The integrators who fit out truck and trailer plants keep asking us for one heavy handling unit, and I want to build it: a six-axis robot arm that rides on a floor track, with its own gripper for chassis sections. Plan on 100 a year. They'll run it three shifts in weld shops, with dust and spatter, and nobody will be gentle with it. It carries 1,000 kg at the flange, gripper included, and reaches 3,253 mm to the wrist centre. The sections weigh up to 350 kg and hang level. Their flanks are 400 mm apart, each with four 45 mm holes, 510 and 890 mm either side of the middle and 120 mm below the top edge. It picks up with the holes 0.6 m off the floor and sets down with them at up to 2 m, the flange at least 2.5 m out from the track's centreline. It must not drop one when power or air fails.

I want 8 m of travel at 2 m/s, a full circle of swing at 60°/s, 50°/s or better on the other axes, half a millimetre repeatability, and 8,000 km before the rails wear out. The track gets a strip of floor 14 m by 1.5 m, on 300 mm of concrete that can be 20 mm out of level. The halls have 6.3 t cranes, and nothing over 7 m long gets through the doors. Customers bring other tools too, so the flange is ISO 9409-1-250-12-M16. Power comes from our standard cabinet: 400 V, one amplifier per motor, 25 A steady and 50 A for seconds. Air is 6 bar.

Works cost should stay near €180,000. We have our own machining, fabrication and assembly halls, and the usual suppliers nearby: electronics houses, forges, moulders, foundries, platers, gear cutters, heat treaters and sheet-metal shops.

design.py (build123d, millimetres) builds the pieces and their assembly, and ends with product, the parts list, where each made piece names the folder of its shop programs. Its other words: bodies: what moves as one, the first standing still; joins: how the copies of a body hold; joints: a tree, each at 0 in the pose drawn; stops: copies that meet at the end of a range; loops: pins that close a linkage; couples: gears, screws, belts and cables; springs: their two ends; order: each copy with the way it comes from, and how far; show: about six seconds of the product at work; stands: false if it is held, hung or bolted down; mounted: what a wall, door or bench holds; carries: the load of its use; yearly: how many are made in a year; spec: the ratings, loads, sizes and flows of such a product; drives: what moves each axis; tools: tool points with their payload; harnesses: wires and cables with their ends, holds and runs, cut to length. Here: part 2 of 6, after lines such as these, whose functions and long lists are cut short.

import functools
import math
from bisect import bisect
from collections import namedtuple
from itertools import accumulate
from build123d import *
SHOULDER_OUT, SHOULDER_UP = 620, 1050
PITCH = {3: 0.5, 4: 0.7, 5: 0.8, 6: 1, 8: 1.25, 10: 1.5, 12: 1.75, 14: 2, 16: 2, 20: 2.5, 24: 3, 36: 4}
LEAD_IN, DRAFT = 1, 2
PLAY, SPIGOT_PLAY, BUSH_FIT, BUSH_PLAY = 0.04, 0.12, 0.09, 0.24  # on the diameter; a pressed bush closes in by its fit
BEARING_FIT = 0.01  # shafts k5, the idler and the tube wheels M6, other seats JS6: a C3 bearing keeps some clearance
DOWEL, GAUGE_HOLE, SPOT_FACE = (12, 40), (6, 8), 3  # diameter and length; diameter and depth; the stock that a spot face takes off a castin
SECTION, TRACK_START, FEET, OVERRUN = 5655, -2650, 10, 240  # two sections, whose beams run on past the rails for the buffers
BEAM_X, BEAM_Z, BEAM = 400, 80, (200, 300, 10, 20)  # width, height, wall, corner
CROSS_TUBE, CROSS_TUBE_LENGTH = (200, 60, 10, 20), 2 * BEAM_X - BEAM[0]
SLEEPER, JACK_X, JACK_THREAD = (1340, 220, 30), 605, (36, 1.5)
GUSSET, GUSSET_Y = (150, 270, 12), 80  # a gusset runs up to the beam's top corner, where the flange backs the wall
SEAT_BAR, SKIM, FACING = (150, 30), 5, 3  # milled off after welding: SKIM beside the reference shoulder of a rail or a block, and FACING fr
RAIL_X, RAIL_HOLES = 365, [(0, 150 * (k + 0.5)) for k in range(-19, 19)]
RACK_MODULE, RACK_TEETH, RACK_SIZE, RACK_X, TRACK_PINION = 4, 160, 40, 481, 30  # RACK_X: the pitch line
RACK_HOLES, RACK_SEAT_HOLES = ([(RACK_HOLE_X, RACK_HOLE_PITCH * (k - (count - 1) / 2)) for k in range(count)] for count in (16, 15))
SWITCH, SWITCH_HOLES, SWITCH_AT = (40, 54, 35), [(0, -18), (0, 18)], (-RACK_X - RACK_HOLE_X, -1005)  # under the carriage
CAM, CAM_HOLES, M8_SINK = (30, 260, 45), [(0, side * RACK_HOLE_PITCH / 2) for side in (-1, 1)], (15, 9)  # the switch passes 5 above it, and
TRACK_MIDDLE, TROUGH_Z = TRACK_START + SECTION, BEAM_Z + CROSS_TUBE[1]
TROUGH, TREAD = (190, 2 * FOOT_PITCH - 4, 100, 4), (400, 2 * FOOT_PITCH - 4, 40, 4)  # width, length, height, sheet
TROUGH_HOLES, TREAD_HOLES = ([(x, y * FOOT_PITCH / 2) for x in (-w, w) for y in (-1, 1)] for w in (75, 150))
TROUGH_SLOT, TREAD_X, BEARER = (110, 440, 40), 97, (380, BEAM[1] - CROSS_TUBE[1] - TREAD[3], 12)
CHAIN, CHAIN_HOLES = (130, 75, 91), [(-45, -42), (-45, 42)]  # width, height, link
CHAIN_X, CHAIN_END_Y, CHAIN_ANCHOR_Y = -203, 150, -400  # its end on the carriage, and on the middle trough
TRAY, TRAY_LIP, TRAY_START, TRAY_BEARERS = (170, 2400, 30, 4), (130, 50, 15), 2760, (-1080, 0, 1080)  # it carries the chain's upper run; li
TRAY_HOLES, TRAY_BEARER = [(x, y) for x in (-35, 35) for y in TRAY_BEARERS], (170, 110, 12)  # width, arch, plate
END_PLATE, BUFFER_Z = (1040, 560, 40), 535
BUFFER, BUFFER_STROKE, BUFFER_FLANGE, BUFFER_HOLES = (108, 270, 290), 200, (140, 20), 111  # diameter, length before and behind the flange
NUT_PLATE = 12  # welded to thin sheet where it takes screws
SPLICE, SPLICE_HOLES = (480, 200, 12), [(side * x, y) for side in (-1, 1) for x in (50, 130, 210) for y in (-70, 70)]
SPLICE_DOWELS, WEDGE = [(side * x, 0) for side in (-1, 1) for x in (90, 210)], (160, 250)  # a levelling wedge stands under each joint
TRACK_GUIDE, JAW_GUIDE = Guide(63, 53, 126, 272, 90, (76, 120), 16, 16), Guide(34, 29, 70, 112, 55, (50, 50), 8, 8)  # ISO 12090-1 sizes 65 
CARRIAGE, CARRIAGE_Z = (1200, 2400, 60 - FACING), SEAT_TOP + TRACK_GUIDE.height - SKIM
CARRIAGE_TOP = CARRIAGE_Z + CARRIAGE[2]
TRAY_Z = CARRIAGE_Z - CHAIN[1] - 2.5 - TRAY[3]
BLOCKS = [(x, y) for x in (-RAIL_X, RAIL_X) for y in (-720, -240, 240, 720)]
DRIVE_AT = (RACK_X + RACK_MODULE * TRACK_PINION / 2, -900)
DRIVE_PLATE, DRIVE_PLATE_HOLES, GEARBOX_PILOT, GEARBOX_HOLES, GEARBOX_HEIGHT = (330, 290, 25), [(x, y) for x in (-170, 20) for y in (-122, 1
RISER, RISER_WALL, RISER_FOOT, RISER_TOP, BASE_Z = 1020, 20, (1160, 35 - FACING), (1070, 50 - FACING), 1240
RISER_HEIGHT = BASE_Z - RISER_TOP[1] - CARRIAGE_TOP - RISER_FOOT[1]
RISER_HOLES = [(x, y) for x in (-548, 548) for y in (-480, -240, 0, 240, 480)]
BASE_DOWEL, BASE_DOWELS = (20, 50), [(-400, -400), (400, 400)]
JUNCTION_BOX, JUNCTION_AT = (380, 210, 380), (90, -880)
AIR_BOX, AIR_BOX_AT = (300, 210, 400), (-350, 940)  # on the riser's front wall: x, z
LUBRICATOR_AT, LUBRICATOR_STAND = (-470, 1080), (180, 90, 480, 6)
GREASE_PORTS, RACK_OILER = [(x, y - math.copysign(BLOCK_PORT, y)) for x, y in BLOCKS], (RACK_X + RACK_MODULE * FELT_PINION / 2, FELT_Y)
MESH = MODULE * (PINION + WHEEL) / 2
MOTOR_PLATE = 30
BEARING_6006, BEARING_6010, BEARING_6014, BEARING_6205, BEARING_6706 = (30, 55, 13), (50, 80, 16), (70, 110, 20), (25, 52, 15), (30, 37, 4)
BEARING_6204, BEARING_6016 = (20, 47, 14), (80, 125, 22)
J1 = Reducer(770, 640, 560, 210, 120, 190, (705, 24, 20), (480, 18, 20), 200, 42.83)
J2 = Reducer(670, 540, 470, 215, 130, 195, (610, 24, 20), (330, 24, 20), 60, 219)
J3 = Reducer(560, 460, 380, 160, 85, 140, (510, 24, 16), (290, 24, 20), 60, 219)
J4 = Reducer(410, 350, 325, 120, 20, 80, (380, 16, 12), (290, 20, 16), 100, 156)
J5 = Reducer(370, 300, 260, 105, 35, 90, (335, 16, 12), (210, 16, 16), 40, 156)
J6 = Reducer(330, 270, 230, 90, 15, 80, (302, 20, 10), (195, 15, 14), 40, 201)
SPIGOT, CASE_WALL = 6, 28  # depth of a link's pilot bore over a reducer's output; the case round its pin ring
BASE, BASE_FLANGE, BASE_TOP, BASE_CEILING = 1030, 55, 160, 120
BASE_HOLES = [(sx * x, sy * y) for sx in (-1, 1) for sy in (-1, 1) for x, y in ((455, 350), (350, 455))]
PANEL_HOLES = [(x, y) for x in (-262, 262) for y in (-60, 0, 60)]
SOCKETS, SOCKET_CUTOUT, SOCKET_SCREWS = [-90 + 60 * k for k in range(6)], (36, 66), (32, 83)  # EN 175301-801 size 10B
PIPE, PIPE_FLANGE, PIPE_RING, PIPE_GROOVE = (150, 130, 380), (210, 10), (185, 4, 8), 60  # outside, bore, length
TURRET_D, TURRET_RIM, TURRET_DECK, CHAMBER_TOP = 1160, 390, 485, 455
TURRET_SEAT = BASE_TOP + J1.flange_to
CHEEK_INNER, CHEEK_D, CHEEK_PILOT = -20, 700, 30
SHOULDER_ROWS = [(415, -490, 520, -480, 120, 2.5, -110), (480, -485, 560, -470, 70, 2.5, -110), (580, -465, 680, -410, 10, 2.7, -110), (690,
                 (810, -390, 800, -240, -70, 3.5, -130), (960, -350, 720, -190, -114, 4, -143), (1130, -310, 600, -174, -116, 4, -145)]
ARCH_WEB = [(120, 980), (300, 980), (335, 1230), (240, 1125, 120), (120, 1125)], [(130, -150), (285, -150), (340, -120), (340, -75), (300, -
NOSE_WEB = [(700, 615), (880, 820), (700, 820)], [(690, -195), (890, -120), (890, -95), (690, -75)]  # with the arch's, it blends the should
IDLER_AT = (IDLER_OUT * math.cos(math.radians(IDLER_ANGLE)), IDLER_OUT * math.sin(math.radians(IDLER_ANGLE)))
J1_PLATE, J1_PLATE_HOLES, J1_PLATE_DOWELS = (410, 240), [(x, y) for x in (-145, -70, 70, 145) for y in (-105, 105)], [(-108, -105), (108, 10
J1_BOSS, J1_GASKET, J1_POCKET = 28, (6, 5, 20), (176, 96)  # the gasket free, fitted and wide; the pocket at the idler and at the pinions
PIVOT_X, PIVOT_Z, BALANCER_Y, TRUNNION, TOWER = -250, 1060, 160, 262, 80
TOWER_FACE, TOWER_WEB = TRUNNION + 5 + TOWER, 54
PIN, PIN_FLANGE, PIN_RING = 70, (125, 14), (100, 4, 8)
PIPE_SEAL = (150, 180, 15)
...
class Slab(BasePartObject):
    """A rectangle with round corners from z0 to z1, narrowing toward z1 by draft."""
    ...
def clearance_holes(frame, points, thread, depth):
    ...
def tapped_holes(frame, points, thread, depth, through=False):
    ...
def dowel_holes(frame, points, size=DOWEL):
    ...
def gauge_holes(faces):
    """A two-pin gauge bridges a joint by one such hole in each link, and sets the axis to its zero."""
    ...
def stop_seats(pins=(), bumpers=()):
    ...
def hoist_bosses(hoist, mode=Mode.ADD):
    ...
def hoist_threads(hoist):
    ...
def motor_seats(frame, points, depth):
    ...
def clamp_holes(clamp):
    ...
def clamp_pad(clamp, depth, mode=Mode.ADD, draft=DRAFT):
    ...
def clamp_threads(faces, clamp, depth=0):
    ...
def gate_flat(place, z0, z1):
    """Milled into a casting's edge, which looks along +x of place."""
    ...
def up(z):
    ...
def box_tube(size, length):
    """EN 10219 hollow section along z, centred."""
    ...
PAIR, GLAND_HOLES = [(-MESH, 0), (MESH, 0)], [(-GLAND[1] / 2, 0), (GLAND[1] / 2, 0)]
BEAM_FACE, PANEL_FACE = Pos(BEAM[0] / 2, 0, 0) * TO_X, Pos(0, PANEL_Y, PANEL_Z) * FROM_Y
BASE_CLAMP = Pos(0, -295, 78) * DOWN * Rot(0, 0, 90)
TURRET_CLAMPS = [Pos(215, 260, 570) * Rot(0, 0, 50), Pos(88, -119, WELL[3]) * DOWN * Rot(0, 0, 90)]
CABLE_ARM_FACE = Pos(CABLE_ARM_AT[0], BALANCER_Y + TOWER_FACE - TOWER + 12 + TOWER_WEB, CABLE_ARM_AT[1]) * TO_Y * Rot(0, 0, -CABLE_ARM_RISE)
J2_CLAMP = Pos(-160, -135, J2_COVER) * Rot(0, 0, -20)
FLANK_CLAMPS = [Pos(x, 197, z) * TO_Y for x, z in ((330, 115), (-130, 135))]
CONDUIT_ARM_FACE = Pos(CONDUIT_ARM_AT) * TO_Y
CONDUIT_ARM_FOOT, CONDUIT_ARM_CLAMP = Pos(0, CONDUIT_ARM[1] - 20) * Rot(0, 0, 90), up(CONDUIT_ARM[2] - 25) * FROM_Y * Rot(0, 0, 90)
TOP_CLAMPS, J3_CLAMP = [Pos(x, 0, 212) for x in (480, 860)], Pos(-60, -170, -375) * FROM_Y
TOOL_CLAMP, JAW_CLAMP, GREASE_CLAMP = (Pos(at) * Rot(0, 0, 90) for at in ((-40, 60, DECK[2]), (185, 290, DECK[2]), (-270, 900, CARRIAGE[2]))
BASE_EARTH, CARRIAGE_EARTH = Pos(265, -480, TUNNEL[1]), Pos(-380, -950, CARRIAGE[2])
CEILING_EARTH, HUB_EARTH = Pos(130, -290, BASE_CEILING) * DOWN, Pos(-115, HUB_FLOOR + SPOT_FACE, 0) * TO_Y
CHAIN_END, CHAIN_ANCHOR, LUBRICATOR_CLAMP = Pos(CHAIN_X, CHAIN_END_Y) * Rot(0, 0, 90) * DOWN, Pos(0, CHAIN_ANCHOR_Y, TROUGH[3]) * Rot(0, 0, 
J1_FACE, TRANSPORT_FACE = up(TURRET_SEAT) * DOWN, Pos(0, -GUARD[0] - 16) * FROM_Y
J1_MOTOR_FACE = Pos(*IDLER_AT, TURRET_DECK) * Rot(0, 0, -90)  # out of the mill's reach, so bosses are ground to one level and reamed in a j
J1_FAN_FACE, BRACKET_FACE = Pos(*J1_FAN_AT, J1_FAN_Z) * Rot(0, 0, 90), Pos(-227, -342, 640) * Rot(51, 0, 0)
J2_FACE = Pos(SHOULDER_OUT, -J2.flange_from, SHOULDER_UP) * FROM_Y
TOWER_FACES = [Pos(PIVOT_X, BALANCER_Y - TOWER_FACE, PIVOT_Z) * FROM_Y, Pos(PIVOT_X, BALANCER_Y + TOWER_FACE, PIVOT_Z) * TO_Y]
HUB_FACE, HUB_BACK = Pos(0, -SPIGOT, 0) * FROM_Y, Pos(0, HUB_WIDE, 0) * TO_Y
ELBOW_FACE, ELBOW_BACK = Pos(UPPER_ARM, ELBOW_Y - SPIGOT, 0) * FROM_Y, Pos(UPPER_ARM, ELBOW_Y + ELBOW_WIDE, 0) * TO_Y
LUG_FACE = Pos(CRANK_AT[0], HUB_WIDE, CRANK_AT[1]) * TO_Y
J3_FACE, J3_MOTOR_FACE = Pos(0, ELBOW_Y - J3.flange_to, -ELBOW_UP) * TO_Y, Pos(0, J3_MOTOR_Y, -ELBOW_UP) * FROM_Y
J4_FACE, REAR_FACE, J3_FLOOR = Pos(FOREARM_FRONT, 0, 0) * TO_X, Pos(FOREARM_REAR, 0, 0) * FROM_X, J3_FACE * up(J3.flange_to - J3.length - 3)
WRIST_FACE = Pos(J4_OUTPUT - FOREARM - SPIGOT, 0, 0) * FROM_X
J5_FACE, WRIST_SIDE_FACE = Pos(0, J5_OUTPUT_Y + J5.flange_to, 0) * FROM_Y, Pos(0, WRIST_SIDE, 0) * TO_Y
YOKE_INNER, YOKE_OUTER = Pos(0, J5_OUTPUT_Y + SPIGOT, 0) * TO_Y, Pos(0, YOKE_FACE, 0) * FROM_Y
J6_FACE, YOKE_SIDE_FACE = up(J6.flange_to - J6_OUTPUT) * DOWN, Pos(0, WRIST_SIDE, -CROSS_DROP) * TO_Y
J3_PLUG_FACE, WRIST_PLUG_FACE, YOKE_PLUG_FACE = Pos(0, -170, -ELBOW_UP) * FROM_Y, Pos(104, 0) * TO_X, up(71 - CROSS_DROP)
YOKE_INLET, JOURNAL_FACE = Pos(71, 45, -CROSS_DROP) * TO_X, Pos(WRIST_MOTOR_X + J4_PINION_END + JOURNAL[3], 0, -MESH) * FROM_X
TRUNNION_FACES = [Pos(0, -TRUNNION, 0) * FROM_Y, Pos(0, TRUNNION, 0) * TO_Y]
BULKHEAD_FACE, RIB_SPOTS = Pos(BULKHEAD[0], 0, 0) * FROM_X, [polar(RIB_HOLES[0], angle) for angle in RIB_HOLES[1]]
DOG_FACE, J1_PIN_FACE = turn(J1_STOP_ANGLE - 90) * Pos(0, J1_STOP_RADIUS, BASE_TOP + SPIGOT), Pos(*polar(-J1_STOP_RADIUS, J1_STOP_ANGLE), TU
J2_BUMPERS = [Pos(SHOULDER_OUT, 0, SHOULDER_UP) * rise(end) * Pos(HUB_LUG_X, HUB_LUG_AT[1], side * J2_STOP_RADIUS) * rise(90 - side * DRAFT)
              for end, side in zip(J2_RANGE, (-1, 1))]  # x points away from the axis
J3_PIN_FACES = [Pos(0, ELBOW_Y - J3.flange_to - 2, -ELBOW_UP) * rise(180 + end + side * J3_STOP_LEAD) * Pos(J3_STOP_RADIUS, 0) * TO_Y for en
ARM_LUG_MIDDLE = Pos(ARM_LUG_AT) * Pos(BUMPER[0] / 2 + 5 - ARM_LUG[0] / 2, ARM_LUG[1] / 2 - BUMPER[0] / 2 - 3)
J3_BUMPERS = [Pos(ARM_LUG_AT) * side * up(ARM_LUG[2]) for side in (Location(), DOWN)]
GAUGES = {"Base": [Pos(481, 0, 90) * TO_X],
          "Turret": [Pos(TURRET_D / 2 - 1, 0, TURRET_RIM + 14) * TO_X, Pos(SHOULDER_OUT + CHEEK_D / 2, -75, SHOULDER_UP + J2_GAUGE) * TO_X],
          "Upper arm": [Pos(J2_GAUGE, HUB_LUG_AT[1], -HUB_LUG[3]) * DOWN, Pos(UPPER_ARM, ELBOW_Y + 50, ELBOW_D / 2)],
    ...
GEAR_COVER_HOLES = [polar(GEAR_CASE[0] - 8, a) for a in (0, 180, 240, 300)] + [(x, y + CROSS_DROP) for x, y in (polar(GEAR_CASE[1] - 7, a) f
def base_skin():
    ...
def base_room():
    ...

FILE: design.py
def make_base():
    with BuildPart() as base:
        add(base_skin())
        add(base_room(), mode=CUT)
        with Locations(up(BASE_TOP + SPIGOT)):
            Seat(J1.output, SPIGOT)
        with Locations(up(BASE_CEILING) * DOWN):
            Seat(PIPE[0], BASE_TOP - BASE_CEILING)
        clearance_holes(up(BASE_TOP), output_holes(J1), 20, BASE_TOP - BASE_CEILING)
        clearance_holes(up(BASE_FLANGE), BASE_HOLES, 20, BASE_FLANGE)
        tapped_holes(up(BASE_CEILING) * DOWN, ring(PIPE_RING), 8, 16)
        tapped_holes(PANEL_FACE, PANEL_HOLES, 6, 12)
        for face in (BASE_EARTH, CEILING_EARTH):
            tapped_holes(face, [(0, 0)], 8, 14)
        clearance_holes(up(BASE_TOP), [polar(BASE_DRAINS[0], angle) for angle in BASE_DRAINS[1]], 10, 45)
        tapped_holes(DOG_FACE, DOG_GUIDE_HOLES, 16, 29)
        dowel_holes(DOWN, [(x, -y) for x, y in BASE_DOWELS], BASE_DOWEL)
        gauge_holes(GAUGES["Base"])
        gate_flat(Pos(BASE / 2, 0), 0, BASE_FLANGE)
        clamp_threads([BASE_CLAMP], TRUNK_CLAMP)
    return base.part


def j2_stop_block(mode):
    """Between the two bumpers, rooted in the cheek and the shoulder."""
    ends = [(face * Pos(x, 0)).position for face, run in zip(J2_BUMPERS, ((-33, 110), (110, -33))) for x in run]
    with BuildSketch(Plane.XZ.offset(110)) as wedge:
        Outline([(at.X, at.Z) for at in ends])
    extrude(wedge.sketch, -110 - HUB_LUG_AT[1] - HUB_LUG[1] / 2, mode=mode)


@functools.cache
def turret_skin():
    along_z = Plane((0, 0, 0), (0, 0, 1), (0, 1, 0))
    with BuildPart() as skin:
        Turned([(0, TURRET_SEAT), (J1.flange / 2, TURRET_SEAT), (J1.flange / 2 + 3, TURRET_RIM), (TURRET_D / 2, TURRET_RIM), (TURRET_D / 2 - 2, TURRET_RIM + 28, 8),
                (TURRET_D / 2 - 20, TURRET_RIM + 34), (TURRET_D / 2 - 30, TURRET_DECK - 6, 40), (0, TURRET_DECK - 6)])
        add(body(SHOULDER_ROWS, barrel=35, at=along_z))
        with Locations(J2_FACE):
            thick = J2.flange_from + CHEEK_INNER
            Turned([(0, 0), (0, -thick), (CHEEK_D / 2, -thick, 20), (CHEEK_D / 2, 0, 10)])
        for side, plan in (ARCH_WEB, NOSE_WEB):
            with BuildSketch(Plane.XZ):
                Outline(side)
            web = extrude(amount=CHEEK_D / 2, mode=Mode.PRIVATE)
            with BuildSketch():
                Outline(plan)
            add(web & extrude(amount=SHOULDER_UP + CHEEK_D / 2, mode=Mode.PRIVATE))
        with BuildSketch(Plane.XZ.offset(TOWER - 12 - BALANCER_Y - TOWER_FACE)):  # the far tower of the balancer
            Outline([(-215, 425), (205, 425), (PIVOT_X + 70, PIVOT_Z + 88, 60), (PIVOT_X - 95, PIVOT_Z + 88, 50), (PIVOT_X - 95, PIVOT_Z - 200, 300)])
        tower = extrude(amount=-TOWER_WEB, mode=Mode.PRIVATE)
        add(tower.fillet(14, [e for e in tower.edges() if e.bounding_box().size.Y < 1]))
        with Locations(*TOWER_FACES):
            Turned([(0, 0), (0, -TOWER), (87, -TOWER), (91.5, 5 - TOWER), (84, 0, 8)])
        with Locations(J1_MOTOR_FACE):
            Slab(J1_PLATE[0] + 16, J1_PLATE[1] + 16, TURRET_RIM + 5 - TURRET_DECK, 0, 70, DRAFT)
        with Locations(J1_PIN_FACE):
            Turned([(0, 0), (0, -50), (STOP_BOSS / 2 + 2, -50), (STOP_BOSS / 2, -4), (STOP_BOSS / 2 - 4, 0)])
        j2_stop_block(Mode.ADD)
        hoist_bosses(TURRET_HOIST)
        with Locations(*spots(BRACKET_FACE, BRACKET_HOLES)):
            Turned([(0, 0), (0, -22), (BRACKET_BOSS / 2 + 2, -22), (BRACKET_BOSS / 2, 0)])
        with Locations(J1_FAN_FACE):
            Slab(225, 140, -130, 0, 20, DRAFT)
        for face, depth in zip(TURRET_CLAMPS, (100, 30)):
            with Locations(face):
                clamp_pad(ARM_CLAMP, depth, draft=0)
        with BuildSketch(Plane.XZ):  # a breast wall that guards the J1 motors
            Outline([(-370, 400), (430, 400), (250, GUARD[1], 80), (-170, GUARD[1], 80)])
        sector = extrude(amount=TURRET_D, mode=Mode.PRIVATE)
        add(sector & Turned([(GUARD[0] - 8, 410), (GUARD[0] + 26, 410), (GUARD[0] + 19, GUARD[1] + 5), (GUARD[0] + 4, GUARD[1] + 5), (GUARD[0], 483)], Mode.PRIVATE))
        with Locations((0, -GUARD[0] - 36)):  # a flat and a pad to stand on for machining
            Slab(400, 40, TURRET_RIM, GUARD[1] + 5, mode=CUT)
        with Locations((0, TURRET_D / 2 - GATE_FLAT - 35)):
            Slab(120, 70, TURRET_RIM + 10, TURRET_DECK)
    return skin.part


@functools.cache
def turret_recesses():
    """The well and arch of the J1 motors, and the ways for the J2 reducer and the cables."""
    with BuildPart() as recess:
        left, middle, right, top = WELL
        with BuildSketch(Plane.XZ.offset(200)):
            Outline([(left, J1_FAN_Z), (middle, J1_FAN_Z), (middle, TURRET_DECK), (right, TURRET_DECK), (right, 990), (left, 990)])
        extrude(amount=290)
        with BuildSketch(Plane.XZ.offset(-130)):
            Outline([(middle, TURRET_DECK), (right, TURRET_DECK), (right, top, 70), (middle, top, 70)])
        extrude(amount=400)
        Drum(230, TURRET_DECK, 930)
        with Locations(J2_FACE):
            Turned([(0, 0), (CHEEK_D / 2 - 6, 0, 8), (CHEEK_D / 2 + 12, 50), (CHEEK_D / 2 + 17, 300), (0, 300)])
            Turned([(0, -CHEEK_PILOT), (0, -200), (322, -200), (322, -61), (315, -54), (J2.pilot / 2 + 6, -54), (J2.pilot / 2 + 6, -CHEEK_PILOT)])
        j2_stop_block(CUT)
        with Locations(J1_MOTOR_FACE):
            Slab(J1_PLATE[0] + 12, J1_PLATE[1] + 12, -J1_GASKET[1], 1, 66)
        with Locations(*spots(J1_MOTOR_FACE, J1_PLATE_HOLES + J1_PLATE_DOWELS)):
            Drum(J1_BOSS, -J1_GASKET[1], 0, mode=CUT)
    return recess.part


@functools.cache
def turret_rooms():
    along_z, (left, middle, right, top) = Plane((0, 0, 0), (0, 0, 1), (0, 1, 0)), WELL
    with BuildPart() as rooms:
        add(body(SHOULDER_ROWS[:6], 22, past=-15, at=along_z, facets=True))
        Turned([(0, TURRET_RIM - 1), (536, TURRET_RIM - 1), (524, CHAMBER_TOP - 20), (508, CHAMBER_TOP - 4), (0, CHAMBER_TOP - 4)])
        with Locations(J1_FAN_FACE):
            Slab(170, 84, -150, -28, 15)
        Drum(J1.flange + 10, TURRET_SEAT, TURRET_DECK, mode=CUT)  # the walls round the J1 seat, the cable way, the well and the J2 seat
        Drum(280, TURRET_SEAT, top, mode=CUT)
        with BuildSketch(Plane.XZ.offset(-200)):
            Outline([(middle - 24, CHAMBER_TOP), (right + 24, CHAMBER_TOP), (right + 24, top), (middle - 24, top)])
        extrude(amount=800, mode=CUT)
        with BuildSketch(Plane.XZ.offset(176)):
            Outline([(left - 24, J1_FAN_Z - 26), (middle, J1_FAN_Z - 26), (middle, top), (left - 24, top)])
        extrude(amount=400, mode=CUT)
        with Locations(J1_MOTOR_FACE):
            Drum(224, -120, 0, mode=CUT)
            Slab(2 * MESH + 140, 140, -84, 0, 69, mode=CUT)
        with Locations(J1_PIN_FACE):
            Drum(STOP_BOSS + 4, -STOP_PIN[1] / 2 - 30, 0, mode=CUT)
        j2_stop_block(CUT)
        with Locations(J2_FACE):
            Turned([(0, -300), (CHEEK_D / 2 + 23, -300), (CHEEK_D / 2 + 23, 0), (CHEEK_D / 2 + 34, 50), (CHEEK_D / 2 + 40, 400), (0, 400)], CUT)
        with Locations(Pos(STOP_CORE_AT) * TO_Y):
            Drum(STOP_CORE, 0, 122)
        Turned([(0, TURRET_SEAT - 1), (J1.pilot / 2 - 6, TURRET_SEAT - 1), (J1.pilot / 2 - 6, TURRET_SEAT + 50), (352, TURRET_SEAT + 50), (360, TURRET_SEAT + 58),
                (360, CHAMBER_TOP - 8), (352, CHAMBER_TOP), (0, CHAMBER_TOP)])
        Drum(PIPE[0] + 10, CHAMBER_TOP - 1, TURRET_DECK + 1)
        with Locations(J1_MOTOR_FACE):
            Drum(J1_POCKET[0], -92, 1)
            Slab(2 * MESH + J1_POCKET[1], J1_POCKET[1], -62, 1, J1_POCKET[1] / 2 - 1)
    return rooms.part


def make_turret():
    with BuildPart() as turret:
        add(turret_skin())
        add(turret_recesses(), mode=CUT)
        add(turret_rooms(), mode=CUT)
        with Locations(J1_FACE):
            Seat(J1.pilot, J1.length - J1.flange_to + 2)
        with Locations(up(CHAMBER_TOP) * DOWN):
            Seat(*PIPE_SEAL[1:])
        with Locations(J2_FACE):
            Seat(J2.pilot, CHEEK_PILOT)
        with Locations(*TOWER_FACES):
            Seat(PIN, TOWER + 10)
        tapped_holes(J1_FACE, j1_case_holes(-1), 20, 32)
        tapped_holes(J2_FACE, ring(J2.case_ring), 20, 39)
        tapped_holes(J1_MOTOR_FACE, J1_PLATE_HOLES, 10, 18)
        dowel_holes(J1_MOTOR_FACE, J1_PLATE_DOWELS)
        stop_seats([J1_PIN_FACE], J2_BUMPERS)
        gauge_holes(GAUGES["Turret"])
        tapped_holes(J1_FAN_FACE, FAN_HOLES, 6, 12)
        tapped_holes(TRANSPORT_FACE, TRANSPORT_HOLES, 20, 24, through=True)
        tapped_holes(CABLE_ARM_FACE, corners(*CABLE_ARM_HOLES), 12, 27)
        tapped_holes(BRACKET_FACE, BRACKET_HOLES, 12, 19)
        hoist_threads(TURRET_HOIST)
        clamp_threads(TURRET_CLAMPS[:1], ARM_CLAMP)
        clamp_threads(TURRET_CLAMPS[1:], MOTOR_CLAMP)
        clearance_holes(up(TURRET_DECK), [polar(DECK_DRAINS[0], angle) for angle in DECK_DRAINS[1]], 10, 40)
        clearance_holes(Pos(0, -200) * FROM_Y, SHOULDER_HOLES, 10, 720)
        gate_flat(Rot(0, 0, 90) * Pos(TURRET_D / 2, 0), TURRET_RIM, TURRET_RIM + 36)
        for face in TOWER_FACES:
            tapped_holes(face, ring(PIN_RING), 8, 20)
    return turret.part


def j1_case_holes(hand=1):
    """The J1 bolt ring without the places under the idler's pocket."""
    return [(x, hand * y) for x, y in ring(J1.case_ring) if math.dist((x, y), IDLER_AT) > 105]


@functools.cache
def upper_arm_skin():
    with BuildPart() as skin:
        add(body(ARM_ROWS))
        with Locations(Pos(SCOOP_AT) * TO_Y):
            Sphere(SCOOP, mode=CUT)
        hoist_bosses(UPPER_ARM_HOIST)
        for face, d, wide, output, bolts in ((HUB_FACE, HUB_D, HUB_WIDE, J2.output, HUB_RING), (ELBOW_FACE, ELBOW_D, ELBOW_WIDE, J3.output, ELBOW_RING)):
            back, land = -wide - SPIGOT, bolts[0] / 2 + COVER_RIM
            with Locations(face):
                Turned([(0, 0), (0, back), (land, back), (d / 2, back + 12, 22), (d / 2, -14, 22), (output / 2 + 12, 0)])
        with Locations(LUG_FACE):
            Turned([(0, 0), (0, LUG_INNER - HUB_WIDE - 8), (LUG_D / 2, LUG_INNER - HUB_WIDE - 4, 10), (LUG_D / 2, -5, 10), (PIN_FLANGE[0] / 2 + 2, 0)])
        for side in (Location(), DOWN):
            with Locations(Pos(HUB_LUG_AT) * side):
                Slab(*HUB_LUG, 8, DRAFT)
            with Locations(ARM_LUG_MIDDLE * side):
                Slab(*ARM_LUG[:2], 0, ARM_LUG[2], 12, DRAFT)
    return skin.part


@functools.cache
def upper_arm_room():
    with BuildPart() as room:
        add(body(ARM_ROWS, ARM_WALL + 4))
        with Locations(Pos(SCOOP_AT) * TO_Y):
            Sphere(SCOOP + ARM_WALL + 2, mode=CUT)
        hoist_bosses(UPPER_ARM_HOIST, CUT)
        for face, d, wide, opening in ((HUB_FACE, HUB_D, HUB_WIDE, HUB_OPENING), (ELBOW_FACE, ELBOW_D, ELBOW_WIDE, ELBOW_OPENING)):
            back, floor = -wide - SPIGOT, -HUB_FLOOR - SPIGOT - SPOT_FACE
            with Locations(face):
                Turned([(0, floor), (0, back - 1), (opening / 2, back - 1), (opening / 2, back + 32), (d / 2 - ARM_WALL - 10, back + 36), (d / 2 - ARM_WALL, back + 46), (d / 2 - ARM_WALL, floor, 14)])
        for face, unit in ((HUB_FACE, J2), (ELBOW_FACE, J3)):  # the seats bear only under their bolts
            with Locations(face):
                Drum(unit.output_ring[0] - 60, -SPIGOT - 12, 1)
        with Locations(LUG_FACE):
            Drum(LUG_D - 10, LUG_INNER - HUB_WIDE - 2, 0, mode=CUT)
        with Locations(ARM_LUG_MIDDLE * TO_Y):
            Drum(STOP_CORE, -15, ARM_LUG[1] / 2)
        with BuildSketch(Plane.XZ.offset(-LUG_INNER)):  # the window in which the balancer's rod end swings
            Outline([(*polar(150, 60), 20), (*polar(420, 66), 20), (*polar(440, 110), 20), (*polar(330, 174), 20), (*polar(165, 143), 20)])
        extrude(amount=2 * (LUG_INNER - BALANCER_Y) + 12)
    return room.part


def screw_seats(face, unit):
    return [at * DOWN for at in spots(face, output_holes(unit), -SPIGOT - HUB_FLOOR)]


def make_upper_arm():
    with BuildPart() as arm:
        add(upper_arm_skin())
        add(upper_arm_room(), mode=CUT)
        for face, back, unit, bolts in ((HUB_FACE, HUB_BACK, J2, HUB_RING), (ELBOW_FACE, ELBOW_BACK, J3, ELBOW_RING)):
            with Locations(face):
                Seat(unit.output, SPIGOT)
            clearance_holes(face * up(-SPIGOT), output_holes(unit), 20, HUB_FLOOR)
            with Locations(*screw_seats(face, unit)):
                Drum(HEAD_SEAT, 0, SPOT_FACE + 1, mode=CUT)
            clearance_holes(face * up(-SPIGOT), ring(FLOOR_VENTS), 10, HUB_FLOOR + SPOT_FACE)
            tapped_holes(back, ring(bolts), bolts[2], 12)
        with Locations(LUG_FACE):
            Seat(PIN, HUB_WIDE - LUG_INNER)
        tapped_holes(LUG_FACE, ring(PIN_RING), 8, 20)
        tapped_holes(HUB_EARTH, [(0, 0)], 8, 14)
        hoist_threads(UPPER_ARM_HOIST)
        stop_seats(bumpers=J3_BUMPERS)
        gauge_holes(GAUGES["Upper arm"])
    return arm.part


@functools.cache
def forearm_skin():
    with BuildPart() as skin:
        add(body(FOREARM_ROWS, at=Plane.XZ))
        with Locations(REAR_FACE):
            Slab(REAR_PLATE[1], REAR_PLATE[0], -30, 0, REAR_PLATE[2])
        with Locations(J4_FACE):
            Turned([(0, 0), (0, -75), (185, -75), (J4.flange / 2, -50, 20), (J4.flange / 2, 0)])
        with Locations(J3_FACE):
            middle = J3.flange_to - ELBOW_Y
            Turned([(0, 0), (0, middle - 170), (245, middle - 170, 30), (253, middle), (246, -41), (J3.flange / 2 + 1, -41, 6), (J3.flange / 2, 0)])
        with Locations(*[face * Pos(-60, 0) for face in J3_PIN_FACES]):  # ears for the stop pins
            Slab(STOP_BOSS + 128, STOP_BOSS + 8, -STOP_PIN[1] / 2 - 20, 0, STOP_BOSS / 2, DRAFT)
        with Locations(J3_MOTOR_FACE):
            Slab(J3_PAD[0] + 14, J3_PAD[1] + 14, -200, 0, 37, DRAFT)
        with BuildSketch(Plane.XZ):  # a wedge rib along each flank
            Outline([(330, 20, 9), (970, -64), (970, 84)])
        extrude(amount=204, both=True, taper=DRAFT)
        with Locations(*FLANK_CLAMPS):
            clamp_pad(ARM_CLAMP, 90, draft=0)
        with Locations(CONDUIT_ARM_FACE * CONDUIT_ARM_FOOT):
            clamp_pad(ARM_CLAMP, 32, draft=0)
        with Locations(*TOP_CLAMPS):
            clamp_pad(CONDUIT_CLAMP, 30, draft=0)
        hoist_bosses(FOREARM_HOIST)
        with Locations(REAR_FACE * Pos(0, -102)):
            Slab(1200, 600, 0, 100, mode=CUT)
    return skin.part


@functools.cache
def forearm_room():
    """The dry hollow of the arm, and walled off from it the grease chambers of the wrist gears and of J3."""
    across, rear = ELBOW_Y - J3.flange_to - J3_MOTOR_Y, BULKHEAD[0] - FOREARM_REAR
    pocket, deep = J3_POCKET[0], MOTOR_PLATE + J3_POCKET[1]
    with BuildPart() as room:
        add(body(FOREARM_ROWS, FOREARM_WALL, past=-36, at=Plane.XZ))
        with Locations(Pos(FOREARM_RIB[0], 0) * TO_X):
            Drum(500, -FOREARM_RIB[1], 0, bore=FOREARM_RIB[2], mode=CUT)
        with Locations(J4_FACE):
            Drum(J4.pilot - 12, -90, 1)
        with BuildSketch(Plane(J3_FLOOR * up(-FOREARM_WALL))):
            Circle(J3.pilot / 2 - 14)
            with Locations((FOREARM_REAR + 28 - 100, 0)):
                Rectangle(200, J3.pilot, mode=CUT)
        extrude(amount=J3.flange_to - ELBOW_Y - 123 + FOREARM_WALL)
        with Locations(*[face * Pos(-110, 0) for face in J3_PIN_FACES]):
            Slab(110, STOP_PIN[0], -STOP_PIN[1] / 2 + 5, -40, 20)
        with Locations(*J3_PIN_FACES):
            Drum(STOP_BOSS - 14, -STOP_PIN[1] / 2 - 18, 0, mode=CUT)
        with Locations(BULKHEAD_FACE):
            Drum(REAR_OPENING + 3 * CHAMBER_WALL, -BULKHEAD[1], rear, mode=CUT)
            Drum(BULKHEAD_BOSS[0], -BULKHEAD_BOSS[2], 0, mode=CUT)
            Drum(REAR_OPENING, 0, rear + 1)
            Drum(BULKHEAD_BOSS[1], -BULKHEAD_BOSS[2] - 1, 1)
        with Locations(JOURNAL_FACE):
            Drum(JOURNAL_BOSS, -JOURNAL_SEAT, 0, mode=CUT)
        hoist_bosses(FOREARM_HOIST, CUT)
        with Locations(J3_MOTOR_FACE):
            Drum(J3_TUNNEL + 2 * CHAMBER_WALL, -across, 0, mode=CUT)
            Slab(2 * (MESH + CHAMBER_WALL) + pocket, pocket + 2 * CHAMBER_WALL, -deep - CHAMBER_WALL, 0, pocket / 2, mode=CUT)
            Drum(J3_TUNNEL, -across, -MOTOR_PLATE)
            Slab(2 * MESH + pocket, pocket, -deep, -MOTOR_PLATE, pocket / 2 - 1)
        with Locations(J3_FLOOR):
            Drum(J3.pilot - 24, 0, 24)
    return room.part


def make_forearm():
    with BuildPart() as arm:
        add(forearm_skin())
        add(forearm_room(), mode=CUT)
        for face, unit in ((J3_FACE, J3), (J4_FACE, J4)):
            with Locations(face):
                Seat(unit.pilot, unit.length - unit.flange_to + 2)
            tapped_holes(face, ring(unit.case_ring), unit.case_ring[2], 28)
        motor_seats(J3_MOTOR_FACE, PAIR, MOTOR_PLATE)
        with Locations(J3_MOTOR_FACE):
            Seat(BEARING_6205[1], MOTOR_PLATE)
        with Locations(BULKHEAD_FACE):
            Seat(*BEARING_6014[1:])
        with Locations(BULKHEAD_FACE * up(-BEARING_6014[2])):
            Seat(BULKHEAD_SEAL[1], BULKHEAD_SEAL[2] + 2)
        with Locations(JOURNAL_FACE):
            Seat(BEARING_6204[1] + BEARING_FIT, JOURNAL_SEAT)  # the bearing floats
        hoist_threads(FOREARM_HOIST)
        stop_seats(J3_PIN_FACES)
        dowel_holes(REAR_FACE, REAR_DOWELS)
        gauge_holes(GAUGES["Forearm"])
        tapped_holes(J3_MOTOR_FACE, [(0, -60), (0, 60)], 10, MOTOR_PLATE, through=True)
        tapped_holes(REAR_FACE, REAR_PLATE_HOLES, 10, 18)
        tapped_holes(J3_PLUG_FACE, J3_PLUGS, 10, 30, through=True)
        tapped_holes(J3_FLOOR, [(x, -y) for x, y in J3_PLUGS], 10, FOREARM_WALL, through=True)
        clearance_holes(Pos(FOREARM_RIB[0], 0) * TO_X, RIB_SPOTS, 10, FOREARM_RIB[1])
        tapped_holes(BULKHEAD_FACE, [(-x, y) for x, y in RIB_SPOTS], 10, BULKHEAD[1], through=True)
        for faces, clamp in (([*FLANK_CLAMPS, CONDUIT_ARM_FACE * CONDUIT_ARM_FOOT], ARM_CLAMP), (TOP_CLAMPS, CONDUIT_CLAMP), ([J3_CLAMP], MOTOR_CLAMP)):
            clamp_threads(faces, clamp)
    return arm.part


@functools.cache
def wrist_body_skin():
    with BuildPart() as skin:
        add(body(WRIST_ROWS))
        with Locations(WRIST_FACE):
            back = -WRIST_FLANGE - SPIGOT - SPOT_FACE
            Turned([(0, 0), (0, back), (J4.output / 2 + 10, back, 10), (J4.output / 2 + 10, 0)])
        with Locations(TO_Y):
            face = J5_OUTPUT_Y + J5.flange_to
            Turned([(0, face), (J5.flange / 2, face), (J5.flange / 2, face + 36, 10), (104, face + 78, 20), (104, WRIST_SIDE - 8, 16), (CARTRIDGE_FLANGE[0] / 2 + 2, WRIST_SIDE), (0, WRIST_SIDE)])
    return skin.part

@functools.cache
def wrist_body_room():
    with BuildPart() as room:
        with Locations(WRIST_FACE):
            Turned([(0, 1), (0, -290), (77, -290), (77, -130), (92, -40), (92, 1)])
        with Locations(TO_Y):
            face = J5_OUTPUT_Y + J5.flange_to
            Turned([(0, face - 1), (J5.pilot / 2 - 12, face - 1), (J5.pilot / 2 - 12, face + 36, 10), (87, face + 64, 20), (87, WRIST_SIDE - 24, 10), (0, WRIST_SIDE - 24)])
    return room.part


def make_wrist_body():
    with BuildPart() as wrist:
        add(wrist_body_skin())
        add(wrist_body_room(), mode=CUT)
        with Locations(WRIST_FACE):
            Seat(J4.output, SPIGOT)
            Drum(J4.flange, -WRIST_FLANGE - SPIGOT - SPOT_FACE - 1, -WRIST_FLANGE - SPIGOT, bore=WRIST_BOLT_SEAT, mode=CUT)
        with Locations(J5_FACE):
            Seat(J5.pilot, J5.length - J5.flange_to + 2)
        with Locations(WRIST_SIDE_FACE):
            Seat(CARTRIDGE, 30)
        clearance_holes(WRIST_FACE * up(-SPIGOT), output_holes(J4), 16, WRIST_FLANGE)
        tapped_holes(J5_FACE, ring(J5.case_ring), 12, 23)
        tapped_holes(WRIST_SIDE_FACE, ring(CARTRIDGE_RING), 8, 13)
        tapped_holes(WRIST_SIDE_FACE, ring(WRIST_SIDE_PLUGS), 10, 34, through=True)
        tapped_holes(WRIST_PLUG_FACE, [(0, 0), *corners(*WRIST_PLUGS)], 10, 30, through=True)
        gauge_holes(GAUGES["Wrist body"])
    return wrist.part


@functools.cache
def yoke_skin():
    seat, outer = J6.flange_to - J6_OUTPUT, YOKE_FACE + 4
    with BuildPart() as skin:
        with BuildSketch(Plane.YZ):
            Outline([(outer, -60), (outer, -255, 70), (-180, seat + 6, 40), (20, seat + 6), (20, -222), (outer + YOKE_NECK[1], -198, 30), (outer + YOKE_NECK[1], -60)])
        extrude(amount=YOKE_NECK[0] / 2 + 5, both=True, taper=1.2)
        with BuildSketch():  # it narrows from the neck to J6
            right = [(YOKE_NECK[0] / 2, outer - 10), (YOKE_NECK[0] / 2, -200, 150), (YOKE_BRIDGE / 2, -70, 150), (YOKE_BRIDGE / 2, 30)]
            Outline(right + [(-x, *rest) for x, *rest in right[::-1]])
        extrude(amount=seat, mode=Mode.INTERSECT)
        with BuildSketch(Plane.XZ):
            right = [(YOKE_NECK[0] / 2 + 20, -50), (YOKE_NECK[0] / 2 + 20, -100), (YOKE_BRIDGE / 2 - 15, seat)]
            Outline(right + [(-x, z) for x, z in right[::-1]])
        extrude(amount=-outer, both=True, mode=Mode.INTERSECT)
        fillet([edge for edge in skin.edges() if abs(edge.center().X) > 1 and edge.center().Z < -61], 14)
        with Locations(YOKE_OUTER):
            inner = YOKE_FACE - J5_OUTPUT_Y - SPIGOT
            Turned([(0, 0), (0, inner), (J5.output / 2 + 12, inner), (YOKE_D / 2, inner + 4, 6), (YOKE_D / 2, 0, 11)])
        with Locations(J6_FACE):
            Turned([(0, 0), (0, -126), (66, -126), (70, -34, 20), (J6.flange / 2, -25, 6), (J6.flange / 2, 0)])
        with Locations(YOKE_SIDE_FACE):
            Turned([(0, 0), (0, -174), (71, -170, 30), (71, 0)])
    return skin.part


@functools.cache
def yoke_room():
    with BuildPart() as room:
        with Locations(YOKE_SIDE_FACE):
            Turned([(0, -32), (0, -155), (54, -155, 14), (54, -32)])
        with Locations(J6_FACE):
            Drum(102, -120, 1)
        with BuildSketch(Plane.YZ):
            Outline([(-76, -240, 10), (-76, -300, 10), (-166, -300, 30), (-284, -234, 12), (-284, -216, 4), (-250, -222, 10)])
        extrude(amount=74, both=True)
        with Locations((0, -60, -272)):
            Box(56, 50, 46)
        with Locations(YOKE_OUTER):
            Drum(YOKE_EYE, YOKE_FACE - J5_OUTPUT_Y - SPIGOT - 7, 1)
    return room.part


def make_yoke():
    with BuildPart() as yoke:
        add(yoke_skin())
        add(yoke_room(), mode=CUT)
        with Locations(YOKE_INNER):
            Drilled(J5.output, SPIGOT)
        with Locations(J6_FACE):
            Seat(J6.pilot, J6.length - J6.flange_to + 2)
        with Locations(YOKE_SIDE_FACE):
            Seat(CARTRIDGE, 32)
        with Locations(*spots(YOKE_OUTER, output_holes(J5))):
            Drilled(COUNTERBORE, YOKE_SINK)
        clearance_holes(YOKE_OUTER, output_holes(J5), 16, J5_OUTPUT_Y - YOKE_FACE)
        tapped_holes(YOKE_OUTER, ring(YOKE_RING), 10, J5_OUTPUT_Y + SPIGOT - YOKE_FACE, through=True)
        tapped_holes(YOKE_PLUG_FACE, YOKE_PLUGS, 10, 28, through=True)
        tapped_holes(YOKE_INLET, [(0, 0)], 10, 20, through=True)
        dowel_holes(YOKE_SIDE_FACE, CASE_DOWELS, CASE_DOWEL)
        tapped_holes(J6_FACE, ring(J6.case_ring), 10, 17)
        tapped_holes(YOKE_SIDE_FACE, ring(CARTRIDGE_RING), 8, 17)
        gauge_holes(GAUGES["Yoke"])
    return yoke.part


def gear_case_outline(inset=0):
    big, small = GEAR_CASE[0] - inset, GEAR_CASE[1] - inset
    lean = math.degrees(math.asin((big - small) / CROSS_DROP))
    (x0, y0), (x1, y1) = polar(big, lean), polar(small, lean)
    with BuildSketch(mode=Mode.PRIVATE) as pear:
        with BuildLine():
            ThreePointArc((-x0, y0), (0, -big), (x0, y0))
            Line((x0, y0), (x1, y1 + CROSS_DROP))
            ThreePointArc((x1, y1 + CROSS_DROP), (0, small + CROSS_DROP), (-x1, y1 + CROSS_DROP))
            Line((-x1, y1 + CROSS_DROP), (-x0, y0))
        make_face()
    return pear.sketch.face()


@functools.cache
def gear_case_casting():
    with BuildPart() as case:
        extrude(up(GEAR_CASE_TOP) * -gear_case_outline(), GEAR_CASE_TOP - GEAR_CASE_FLOOR[0], taper=1.5)
        extrude(up(GEAR_CASE_TOP) * -gear_case_outline(13), GEAR_CASE_TOP - GEAR_CASE_FLOOR[1], taper=1.5, mode=CUT)
        with Locations((0, CROSS_DROP)):
            foot = WRIST_SIDE + CARTRIDGE_FLANGE[1]
            Turned([(0, foot), (CARTRIDGE_FLANGE[0] / 2, foot), (CARTRIDGE_FLANGE[0] / 2 + 3, GEAR_CASE_FLOOR[0]), (0, GEAR_CASE_FLOOR[0])])
        Turned([(0, GEAR_CASE_FLOOR[1]), (CASE_BOSS[0] / 2 + 1, GEAR_CASE_FLOOR[1]), (CASE_BOSS[0] / 2, CASE_BOSS[1], 3), (0, CASE_BOSS[1])])
        fillet(case.faces().filter_by(Plane.XY).filter_by_position(Axis.Z, GEAR_CASE_FLOOR[1], GEAR_CASE_FLOOR[1]).edges(), 4)
    return case.part


CASE_DOWEL_FACE = Pos(0, CROSS_DROP, WRIST_SIDE) * DOWN


def make_gear_case():
    floor = Pos(0, CROSS_DROP, GEAR_CASE_FLOOR[1])
    with BuildPart() as case:
        add(gear_case_casting())
        with Locations(up(CASE_BOSS[1])):
            Seat(*BEARING_6016[1:])
        with Locations(up(CASE_BOSS[1] - BEARING_6016[2])):
            Seat(CASE_SEAL[1], CASE_SEAL[2] + 2)
        with Locations(floor):
            Seat(CASE_EYE, 21)
        clearance_holes(floor, ring(CARTRIDGE_RING), 8, 21)
        dowel_holes(CASE_DOWEL_FACE, CASE_DOWELS, CASE_DOWEL)
        tapped_holes(up(GEAR_CASE_TOP), GEAR_COVER_HOLES, 6, 14)
    return case.part


@functools.cache
def j2_motor_cover_casting():
    with BuildPart() as cover:
        Turned([(J2.pilot / 2, 0), (J2.pilot / 2 - 1, 20), (246, 20, 3), (242, J2_COVER, 10), (0, J2_COVER), (0, J2_COVER - 13), (24, J2_COVER - 13, 4),
                (27, J2_COVER - MOTOR_PLATE + 2, 3), (220, J2_COVER - MOTOR_PLATE + 2, 12), (J2_COVER_SPIGOT[1] / 2, 0)])
    return cover.part


def make_j2_motor_cover():
    with BuildPart() as cover:
        add(j2_motor_cover_casting())
        Drum(J2_COVER_SPIGOT[0] - SPIGOT_PLAY / 2, -J2_COVER_SPIGOT[2], 0, bore=J2_COVER_SPIGOT[1])
        motor_seats(up(J2_COVER), PAIR, MOTOR_PLATE)
        clearance_holes(up(20), ring(J2_COVER_RING), 10, 20)
        tapped_holes(Pos(0, J2_FAN_Y, J2_COVER), FAN_HOLES, 6, 12)
        clamp_threads([J2_CLAMP], MOTOR_CLAMP)
        tapped_holes(up(J2_COVER), [(-60, -180), (60, -180)], 10, MOTOR_PLATE, through=True)
    return cover.part


@functools.cache
def balancer_tube_skin():
    with BuildPart() as skin:
        Turned([(0, BALANCER_REAR), (REAR_RING[0] / 2 + COVER_RIM + 2, BALANCER_REAR), (BALANCER_D / 2, BALANCER_REAR + 8, 36), (BALANCER_D / 2, BALANCER_FRONT), (0, BALANCER_FRONT)])
        (middle, wide, high), r = GIRTH_BAND, BALANCER_D / 2
        with Locations(up(middle)):
            Turned([(r - high, -wide / 2 - 2 * high), (r + high, -wide / 2), (r + high, wide / 2), (r - high, wide / 2 + 2 * high)])
        with Locations(*TRUNNION_FACES):
            Turned([(0, 0), (0, -50), (95, -50), (66, 0)])
        with Locations(*[Pos(-BALANCER_D / 2 - 38, 0, z) * FROM_X for z in LIFTING_BOSSES]):
            Turned([(0, 0), (0, -50), (52, -50), (42, 0, 8)])
    return skin.part


@functools.cache
def balancer_tube_room():
    inside, floor = BALANCER_D / 2 - BALANCER_WALL, BALANCER_REAR + 26
    with BuildPart() as room:
        Turned([(0, BALANCER_REAR - 1), (REAR_HOLE / 2, BALANCER_REAR - 1), (REAR_HOLE / 2, floor), (inside - 14, floor), (inside, floor + 14), (inside, BALANCER_FRONT - 70),
                (CAP_PILOT / 2 - 6, BALANCER_FRONT - 45), (CAP_PILOT / 2 - 6, BALANCER_FRONT + 1), (0, BALANCER_FRONT + 1)])
    return room.part


def make_balancer_tube():
    with BuildPart() as tube:
        add(balancer_tube_skin())
        add(balancer_tube_room(), mode=CUT)
        with Locations(up(BALANCER_FRONT)):
            Seat(CAP_PILOT, 56)
        with Locations(*TRUNNION_FACES):
            Seat(BUSH[0], 50)
        tapped_holes(up(BALANCER_FRONT), ring(CAP_RING), 12, 24)
        tapped_holes(up(BALANCER_REAR) * DOWN, ring(REAR_RING), 10, 30, through=True)
    return tube.part


@functools.cache
def balancer_cap_casting():
    with BuildPart() as cap:
        Turned([(0, -5), (CAP_PILOT / 2, -5), (CAP_PILOT / 2, 0), (BALANCER_D / 2 + 6, 0), (BALANCER_D / 2 + 5, 24, 4), (214, 24, 3), (204, BALANCER_CAP, 14), (0, BALANCER_CAP)])
        for spring in SPRINGS:
            r, seat = spring.outer / 2 + SPRING_PLAY, CAP_SEAT + spring.step
            Turned([(0, -5), (r, -5), (r, seat - SEAT_CORNER), (r - SEAT_CORNER, seat), (0, seat)], mode=CUT)
        Drum(GUIDE[2] + 6, CAP_SEAT, BALANCER_CAP)
    return cap.part


def make_balancer_cap():
    with BuildPart() as cap:
        add(balancer_cap_casting())
        with Locations(up(BALANCER_CAP)):
            Seat(GUIDE[0], BALANCER_CAP)
        clearance_holes(up(24), ring(CAP_RING), 12, 24)
        tapped_holes(up(BALANCER_CAP), ring(GUIDE_RING), GUIDE_RING[2], 19)
        clearance_holes(up(BALANCER_CAP), ring(VENTS), 10, BALANCER_CAP)
    return cap.part


# ---- Track bed
def beam_holes(points):
    """Those of a splice plate, at both ends."""
    return [(end * ((SECTION + OVERRUN) / 2 - x), y) for end in (-1, 1) for x, y in points if x > 0]


def make_beam():
    with BuildPart() as beam:
        add(box_tube(BEAM, SECTION + OVERRUN))
        tapped_holes(BEAM_FACE, beam_holes(SPLICE_HOLES), 10, BEAM[2], through=True)
        with Locations(*spots(BEAM_FACE, beam_holes(SPLICE_DOWELS))):
            Drilled(DOWEL[0], BEAM[2])
    return beam.part


def make_cross_tube():
    with BuildPart() as tube:
        add(box_tube(CROSS_TUBE, CROSS_TUBE_LENGTH))
        tapped_holes(Pos(0, CROSS_TUBE[1] / 2, 0) * TO_Y, {(0, -CHAIN_X - x) for x, _ in TROUGH_HOLES}, 6, CROSS_TUBE[2], through=True)
    return tube.part


SEAT_RIB = (RAIL_X + TRACK_GUIDE.rail_w / 2 - BEAM_X, RACK_X + RACK_MODULE - RACK_SIZE - BEAM_X)  # the rail lies against one side of it, and the rack against the other


def rail_seat(place):
    """A third of a beam's seat, which is what the gantry mills at one station"""
    length = SECTION / 3
    with BuildPart() as bar:
        Slab(SEAT_BAR[0], length, -SEAT_BAR[1], 0)
        with Locations((sum(SEAT_RIB) / 2, 0)):
            Slab(SEAT_RIB[1] - SEAT_RIB[0], length, 0, SKIM)
        rail_holes = [(x, y) for x, y in RAIL_HOLES if abs(y - place * length) < length / 2]
        tapped_holes(Pos(RAIL_X - BEAM_X, -place * length), rail_holes, TRACK_GUIDE.rail_screw, SEAT_BAR[1], through=True)
        tapped_holes(Pos(RACK_X - BEAM_X, 0), RACK_SEAT_HOLES, 8, 18)
    return bar.part


def make_first_rail_seat():
    return rail_seat(-1)


def make_middle_rail_seat():
    return rail_seat(0)


def make_last_rail_seat():
    return rail_seat(1)


def make_limit_cam():
    with BuildPart() as cam:
        Slab(*CAM[:2], 0, CAM[2])
        clearance_holes(up(CAM[2]), CAM_HOLES, 8, CAM[2])
        with Locations(*spots(up(CAM[2]), CAM_HOLES)):
            Drilled(*M8_SINK)
    return cam.part


def make_sleeper():
    with BuildPart() as sleeper:
        Slab(*SLEEPER[:2], 0, SLEEPER[2], 30)
        tapped_holes(up(SLEEPER[2]), [(-JACK_X, 0), (JACK_X, 0)], JACK_THREAD[0], SLEEPER[2], through=True)
    return sleeper.part


def gusset(wide, high, thick, nose=25, snipe=20):
    with BuildPart() as plate:
        with BuildSketch():
            Outline([(snipe, 0), (wide, 0), (wide, nose), (nose, high), (0, high), (0, snipe)])
        extrude(amount=thick)
    return plate.part


def make_foot_gusset():
    return gusset(*GUSSET)


def channel(size, holes, screw=6):
    w, length, h, t = size
    with BuildPart() as sheet:
        with BuildSketch(Plane.XZ):
            Outline([(-w / 2, h), (-w / 2, 0, 2 * t), (w / 2, 0, 2 * t), (w / 2, h), (w / 2 - t, h), (w / 2 - t, t, t), (t - w / 2, t, t), (t - w / 2, h)])
        extrude(amount=length / 2, both=True)
        clearance_holes(up(t), holes, screw, t)
    return sheet.part


def make_tread_cover():
    return channel(TREAD, TREAD_HOLES)


def make_trough():
    t = TROUGH[3]
    with BuildPart() as trough:
        add(channel(TROUGH, TROUGH_HOLES))
        Slab(*TROUGH_SLOT[:2], 0, t, TROUGH_SLOT[2], mode=CUT)  # drain and cable way
        clearance_holes(CHAIN_ANCHOR, CHAIN_HOLES, 6, t)
        clearance_holes(CHAIN_ANCHOR, clamp_holes(MAIN_CLAMP), MAIN_CLAMP.screw, t)
    return trough.part


TRAY_SCREW = (5, 12, 11.2)  # ISO 10642: thread, length, head


def make_glide_tray():
    (_, length, _, t), (wide, lip, angle), (d, _, head) = TRAY, TRAY_LIP, TRAY_SCREW
    with BuildPart() as tray:
        add(channel(TRAY, TRAY_HOLES, d))
        root = Pos(0, -length / 2 - 2 * t, -t)  # the axis of the lip's bend
        with Locations((0, -length / 2 - t)):
            Slab(wide, 2 * t, 0, t)
        with BuildSketch(Plane(root * FROM_Y)) as section:
            with Locations((0, 1.5 * t)):
                Rectangle(wide, t)
        revolve(section.sketch, Axis(root.position, (1, 0, 0)), angle)
        with Locations(root * Rot(angle, 0, 0) * Pos(0, -lip / 2)):
            Slab(wide, lip, t, 2 * t)
        with Locations(*spots(up(t), TRAY_HOLES)):
            Turned([(0, 0), (0, -head / 2), (head / 2, 0)], CUT)
    return tray.part


def make_tray_bearer():
    (w, arch, t), h = TRAY_BEARER, TRAY_Z - TROUGH_Z - TROUGH[3]
    with BuildPart() as bearer:
        with BuildSketch():
            Outline([(-w / 2, 0), (-arch / 2, 0), (-arch / 2, h - 50, 30), (arch / 2, h - 50, 30), (arch / 2, 0), (w / 2, 0), (w / 2, h), (-w / 2, h)])
        extrude(amount=t)
        tapped_holes(Pos(0, h, t / 2) * TO_Y, {(x, 0) for x, _ in TRAY_HOLES}, TRAY_SCREW[0], 11)
    return bearer.part


def make_anchor_plate():
    with BuildPart() as plate:
        with Locations((CHAIN_HOLES[0][0] / 2, 0)):
            Slab(85, 120, 0, NUT_PLATE, 8)
        tapped_holes(up(NUT_PLATE), CHAIN_HOLES, 6, NUT_PLATE, through=True)
        clamp_threads([up(NUT_PLATE)], MAIN_CLAMP, NUT_PLATE)
    return plate.part


def make_tread_bearer():
    w, h, t = BEARER
    with BuildPart() as bearer:
        Slab(w, h, 0, t)
        Slab(w - 100, h - 100, 0, t, 30, mode=CUT)
        tapped_holes(Pos(0, h / 2, t / 2) * TO_Y, {(x, 0) for x, _ in TREAD_HOLES}, 6, 12)
    return bearer.part


BUFFER_SEATS = [(x, BUFFER_Z - BEAM_Z + 10) for x in (-BEAM_X, BEAM_X)]


def make_end_plate():
    w, h, t = END_PLATE
    with BuildPart() as plate:
        with BuildSketch():
            Outline([(-w / 2, 0), (w / 2, 0), (w / 2, h, 50), (290, h, 50), (240, 330, 30), (-240, 330, 30), (-290, h, 50), (-w / 2, h, 50)])
            with Locations(*BUFFER_SEATS):
                Circle(BUFFER[0] / 2 + 2, mode=CUT)
        extrude(amount=t)
        for seat in spots(up(t), BUFFER_SEATS):
            tapped_holes(seat, corners(BUFFER_HOLES), 16, t, through=True)
    return plate.part


def make_splice_plate():
    with BuildPart() as plate:
        Slab(*SPLICE[:2], 0, SPLICE[2], 15)
        clearance_holes(up(SPLICE[2]), SPLICE_HOLES, 10, SPLICE[2])
        with Locations(*spots(up(SPLICE[2]), SPLICE_DOWELS)):
            Drilled(DOWEL[0], SPLICE[2])
        tapped_holes(up(SPLICE[2]), [(0, 0)], 8, SPLICE[2], through=True)  # for the earth screw
    return plate.part


# ---- Carriage and riser
BLOCK_HOLES = [(x + u, y + v) for x, y in BLOCKS for u, v in corners(*TRACK_GUIDE.holes)]
BLOCK_SINK, BLOCK_LANDS = 17, [(-RAIL_X, TRACK_GUIDE.block_w + 4), (RAIL_X - 2, TRACK_GUIDE.block_w + 4)]  # x and width; the blocks beside the rack lie against their land's outer edge
STAND_HOLES, PUMP_HOLES, PUMP_Z = [(-60, 55), (60, 55)], [(-50, 0), (50, 0)], LUBRICATOR_STAND[2] - 120


def box_holes(size):
    return corners(size[0] + 30, size[1] - 60)


def make_carriage_plate():
    x, y, t = CARRIAGE[0] / 2, CARRIAGE[1] / 2, CARRIAGE[2]
    notch, front, back = DRIVE_AT[0] - 95, DRIVE_AT[1] - 95, DRIVE_AT[1] + 95
    with BuildPart() as plate:
        with BuildSketch():
            Outline([(-x, -y, 15), (-140, -y, 15), (-140, -1000, 30), (250, -1000, 30), (250, -y, 15), (x, -y, 15), (x, front), (notch, front, 60), (notch, back, 60), (x, back), (x, y, 15), (-x, y, 15)])
            with Locations((-430, 95 - y), (425, 95 - y)):  # windows over the rails
                RectangleRounded(210, 80, 12, mode=CUT)
            with Locations((CHAIN_X, 330)):  # cable way
                RectangleRounded(140, 280, 40, mode=CUT)
        extrude(amount=t)
        for middle, wide in BLOCK_LANDS:
            with Locations((middle, 0)):
                Slab(wide, 2 * y, 0, SKIM, mode=CUT)
        clearance_holes(up(t), BLOCK_HOLES, TRACK_GUIDE.screw, t)
        with Locations(*spots(up(t), BLOCK_HOLES)):
            Drilled(COUNTERBORE, BLOCK_SINK)
        tapped_holes(up(t), RISER_HOLES, 20, t, through=True)
        tapped_holes(Pos(*DRIVE_AT, t), DRIVE_PLATE_HOLES, 16, 30)
        tapped_holes(Pos(*JUNCTION_AT, t), box_holes(JUNCTION_BOX), 8, 18)
        tapped_holes(Pos(*LUBRICATOR_AT, t), STAND_HOLES, 8, 18)
        tapped_holes(CHAIN_END, CHAIN_HOLES, 6, 16)
        tapped_holes(CARRIAGE_EARTH, [(0, 0)], 8, 14)
        with Locations(*spots(up(t), [*GREASE_PORTS, RACK_OILER])):
            Drilled(10, 15)
            Drilled(10 - PITCH[10], t)
        with Locations(Pos(RACK_OILER) * DOWN):
            Drilled(10, 15)
        tapped_holes(Pos(SWITCH_AT) * DOWN, SWITCH_HOLES, 5, 13)
        clamp_threads([GREASE_CLAMP], HOSE_CLAMP)
        clamp_threads([CHAIN_END], MAIN_CLAMP)
        clamp_threads([up(t) * LUBRICATOR_CLAMP], SMALL_CLAMP)
    return plate.part


def make_drive_plate():
    t = DRIVE_PLATE[2]
    with BuildPart() as plate:
        with Locations((-45, 0)):
            Slab(*DRIVE_PLATE[:2], 0, t, 20)
        with Locations(up(t)):
            Seat(GEARBOX_PILOT, t)
        clearance_holes(up(t), DRIVE_PLATE_HOLES, 16, t)
        tapped_holes(up(t), [(-170, 0), (102, 0)], 10, t, through=True)  # for lifting eyes
        tapped_holes(up(t), corners(GEARBOX_HOLES), 12, t, through=True)
    return plate.part


def make_riser_foot():
    with BuildPart() as foot:
        with BuildSketch():
            RectangleRounded(RISER_FOOT[0], RISER_FOOT[0], 30)
            RectangleRounded(RISER - 110, RISER - 110, 40, mode=CUT)
        extrude(amount=RISER_FOOT[1])
        clearance_holes(up(RISER_FOOT[1]), RISER_HOLES, 20, RISER_FOOT[1])
    return foot.part


def make_riser_wall():
    with BuildPart() as wall:
        Slab(RISER - RISER_WALL, RISER_HEIGHT, 0, RISER_WALL)
    return wall.part


RISER_MIDDLE = CARRIAGE_TOP + RISER_FOOT[1] + RISER_HEIGHT / 2


def make_riser_front():
    with BuildPart() as wall:
        add(make_riser_wall())
        with Locations((RISER_WALL / 2, 110 - RISER_HEIGHT / 2)):  # cable way
            Slab(220, 150, 0, RISER_WALL, 50, mode=CUT)
        tapped_holes(Pos(AIR_BOX_AT[0] + RISER_WALL / 2, AIR_BOX_AT[1] - RISER_MIDDLE, RISER_WALL) * Rot(0, 0, 90), box_holes((AIR_BOX[2], AIR_BOX[0])), 8, RISER_WALL, through=True)
    return wall.part


def make_riser_top():
    with BuildPart() as top:
        with BuildSketch():
            RectangleRounded(RISER_TOP[0], RISER_TOP[0], 40)
            Circle(330, mode=CUT)
        extrude(amount=RISER_TOP[1])
        tapped_holes(up(RISER_TOP[1]), BASE_HOLES, 20, RISER_TOP[1], through=True)
        dowel_holes(up(RISER_TOP[1]), BASE_DOWELS, BASE_DOWEL)
    return top.part


def bent_angle(w, foot, h, t):
    with BuildPart() as angle:
        with BuildSketch(Plane.YZ):
            Outline([(foot, 0), (foot, t), (t, t, 1.5 * t), (t, h), (0, h), (0, 0, 2.5 * t)])
        extrude(amount=w / 2, both=True)
    return angle.part


def make_conduit_arm():
    t = CONDUIT_ARM[3]
    with BuildPart() as arm:
        add(bent_angle(*CONDUIT_ARM))
        clearance_holes(up(t) * CONDUIT_ARM_FOOT, clamp_holes(ARM_CLAMP), ARM_CLAMP.screw, t)
        clamp_threads([CONDUIT_ARM_CLAMP], ARM_CLAMP, t)
    return arm.part


def make_lubricator_stand():
    t = LUBRICATOR_STAND[3]
    with BuildPart() as stand:
        add(bent_angle(*LUBRICATOR_STAND))
        clearance_holes(up(t), STAND_HOLES, 8, t)
        clearance_holes(Pos(0, t, PUMP_Z) * TO_Y, PUMP_HOLES, 8, t)
    return stand.part


# ---- Base fittings
SOCKET_HOLES = [(x + u, v) for x in SOCKETS for u, v in corners(*SOCKET_SCREWS)]
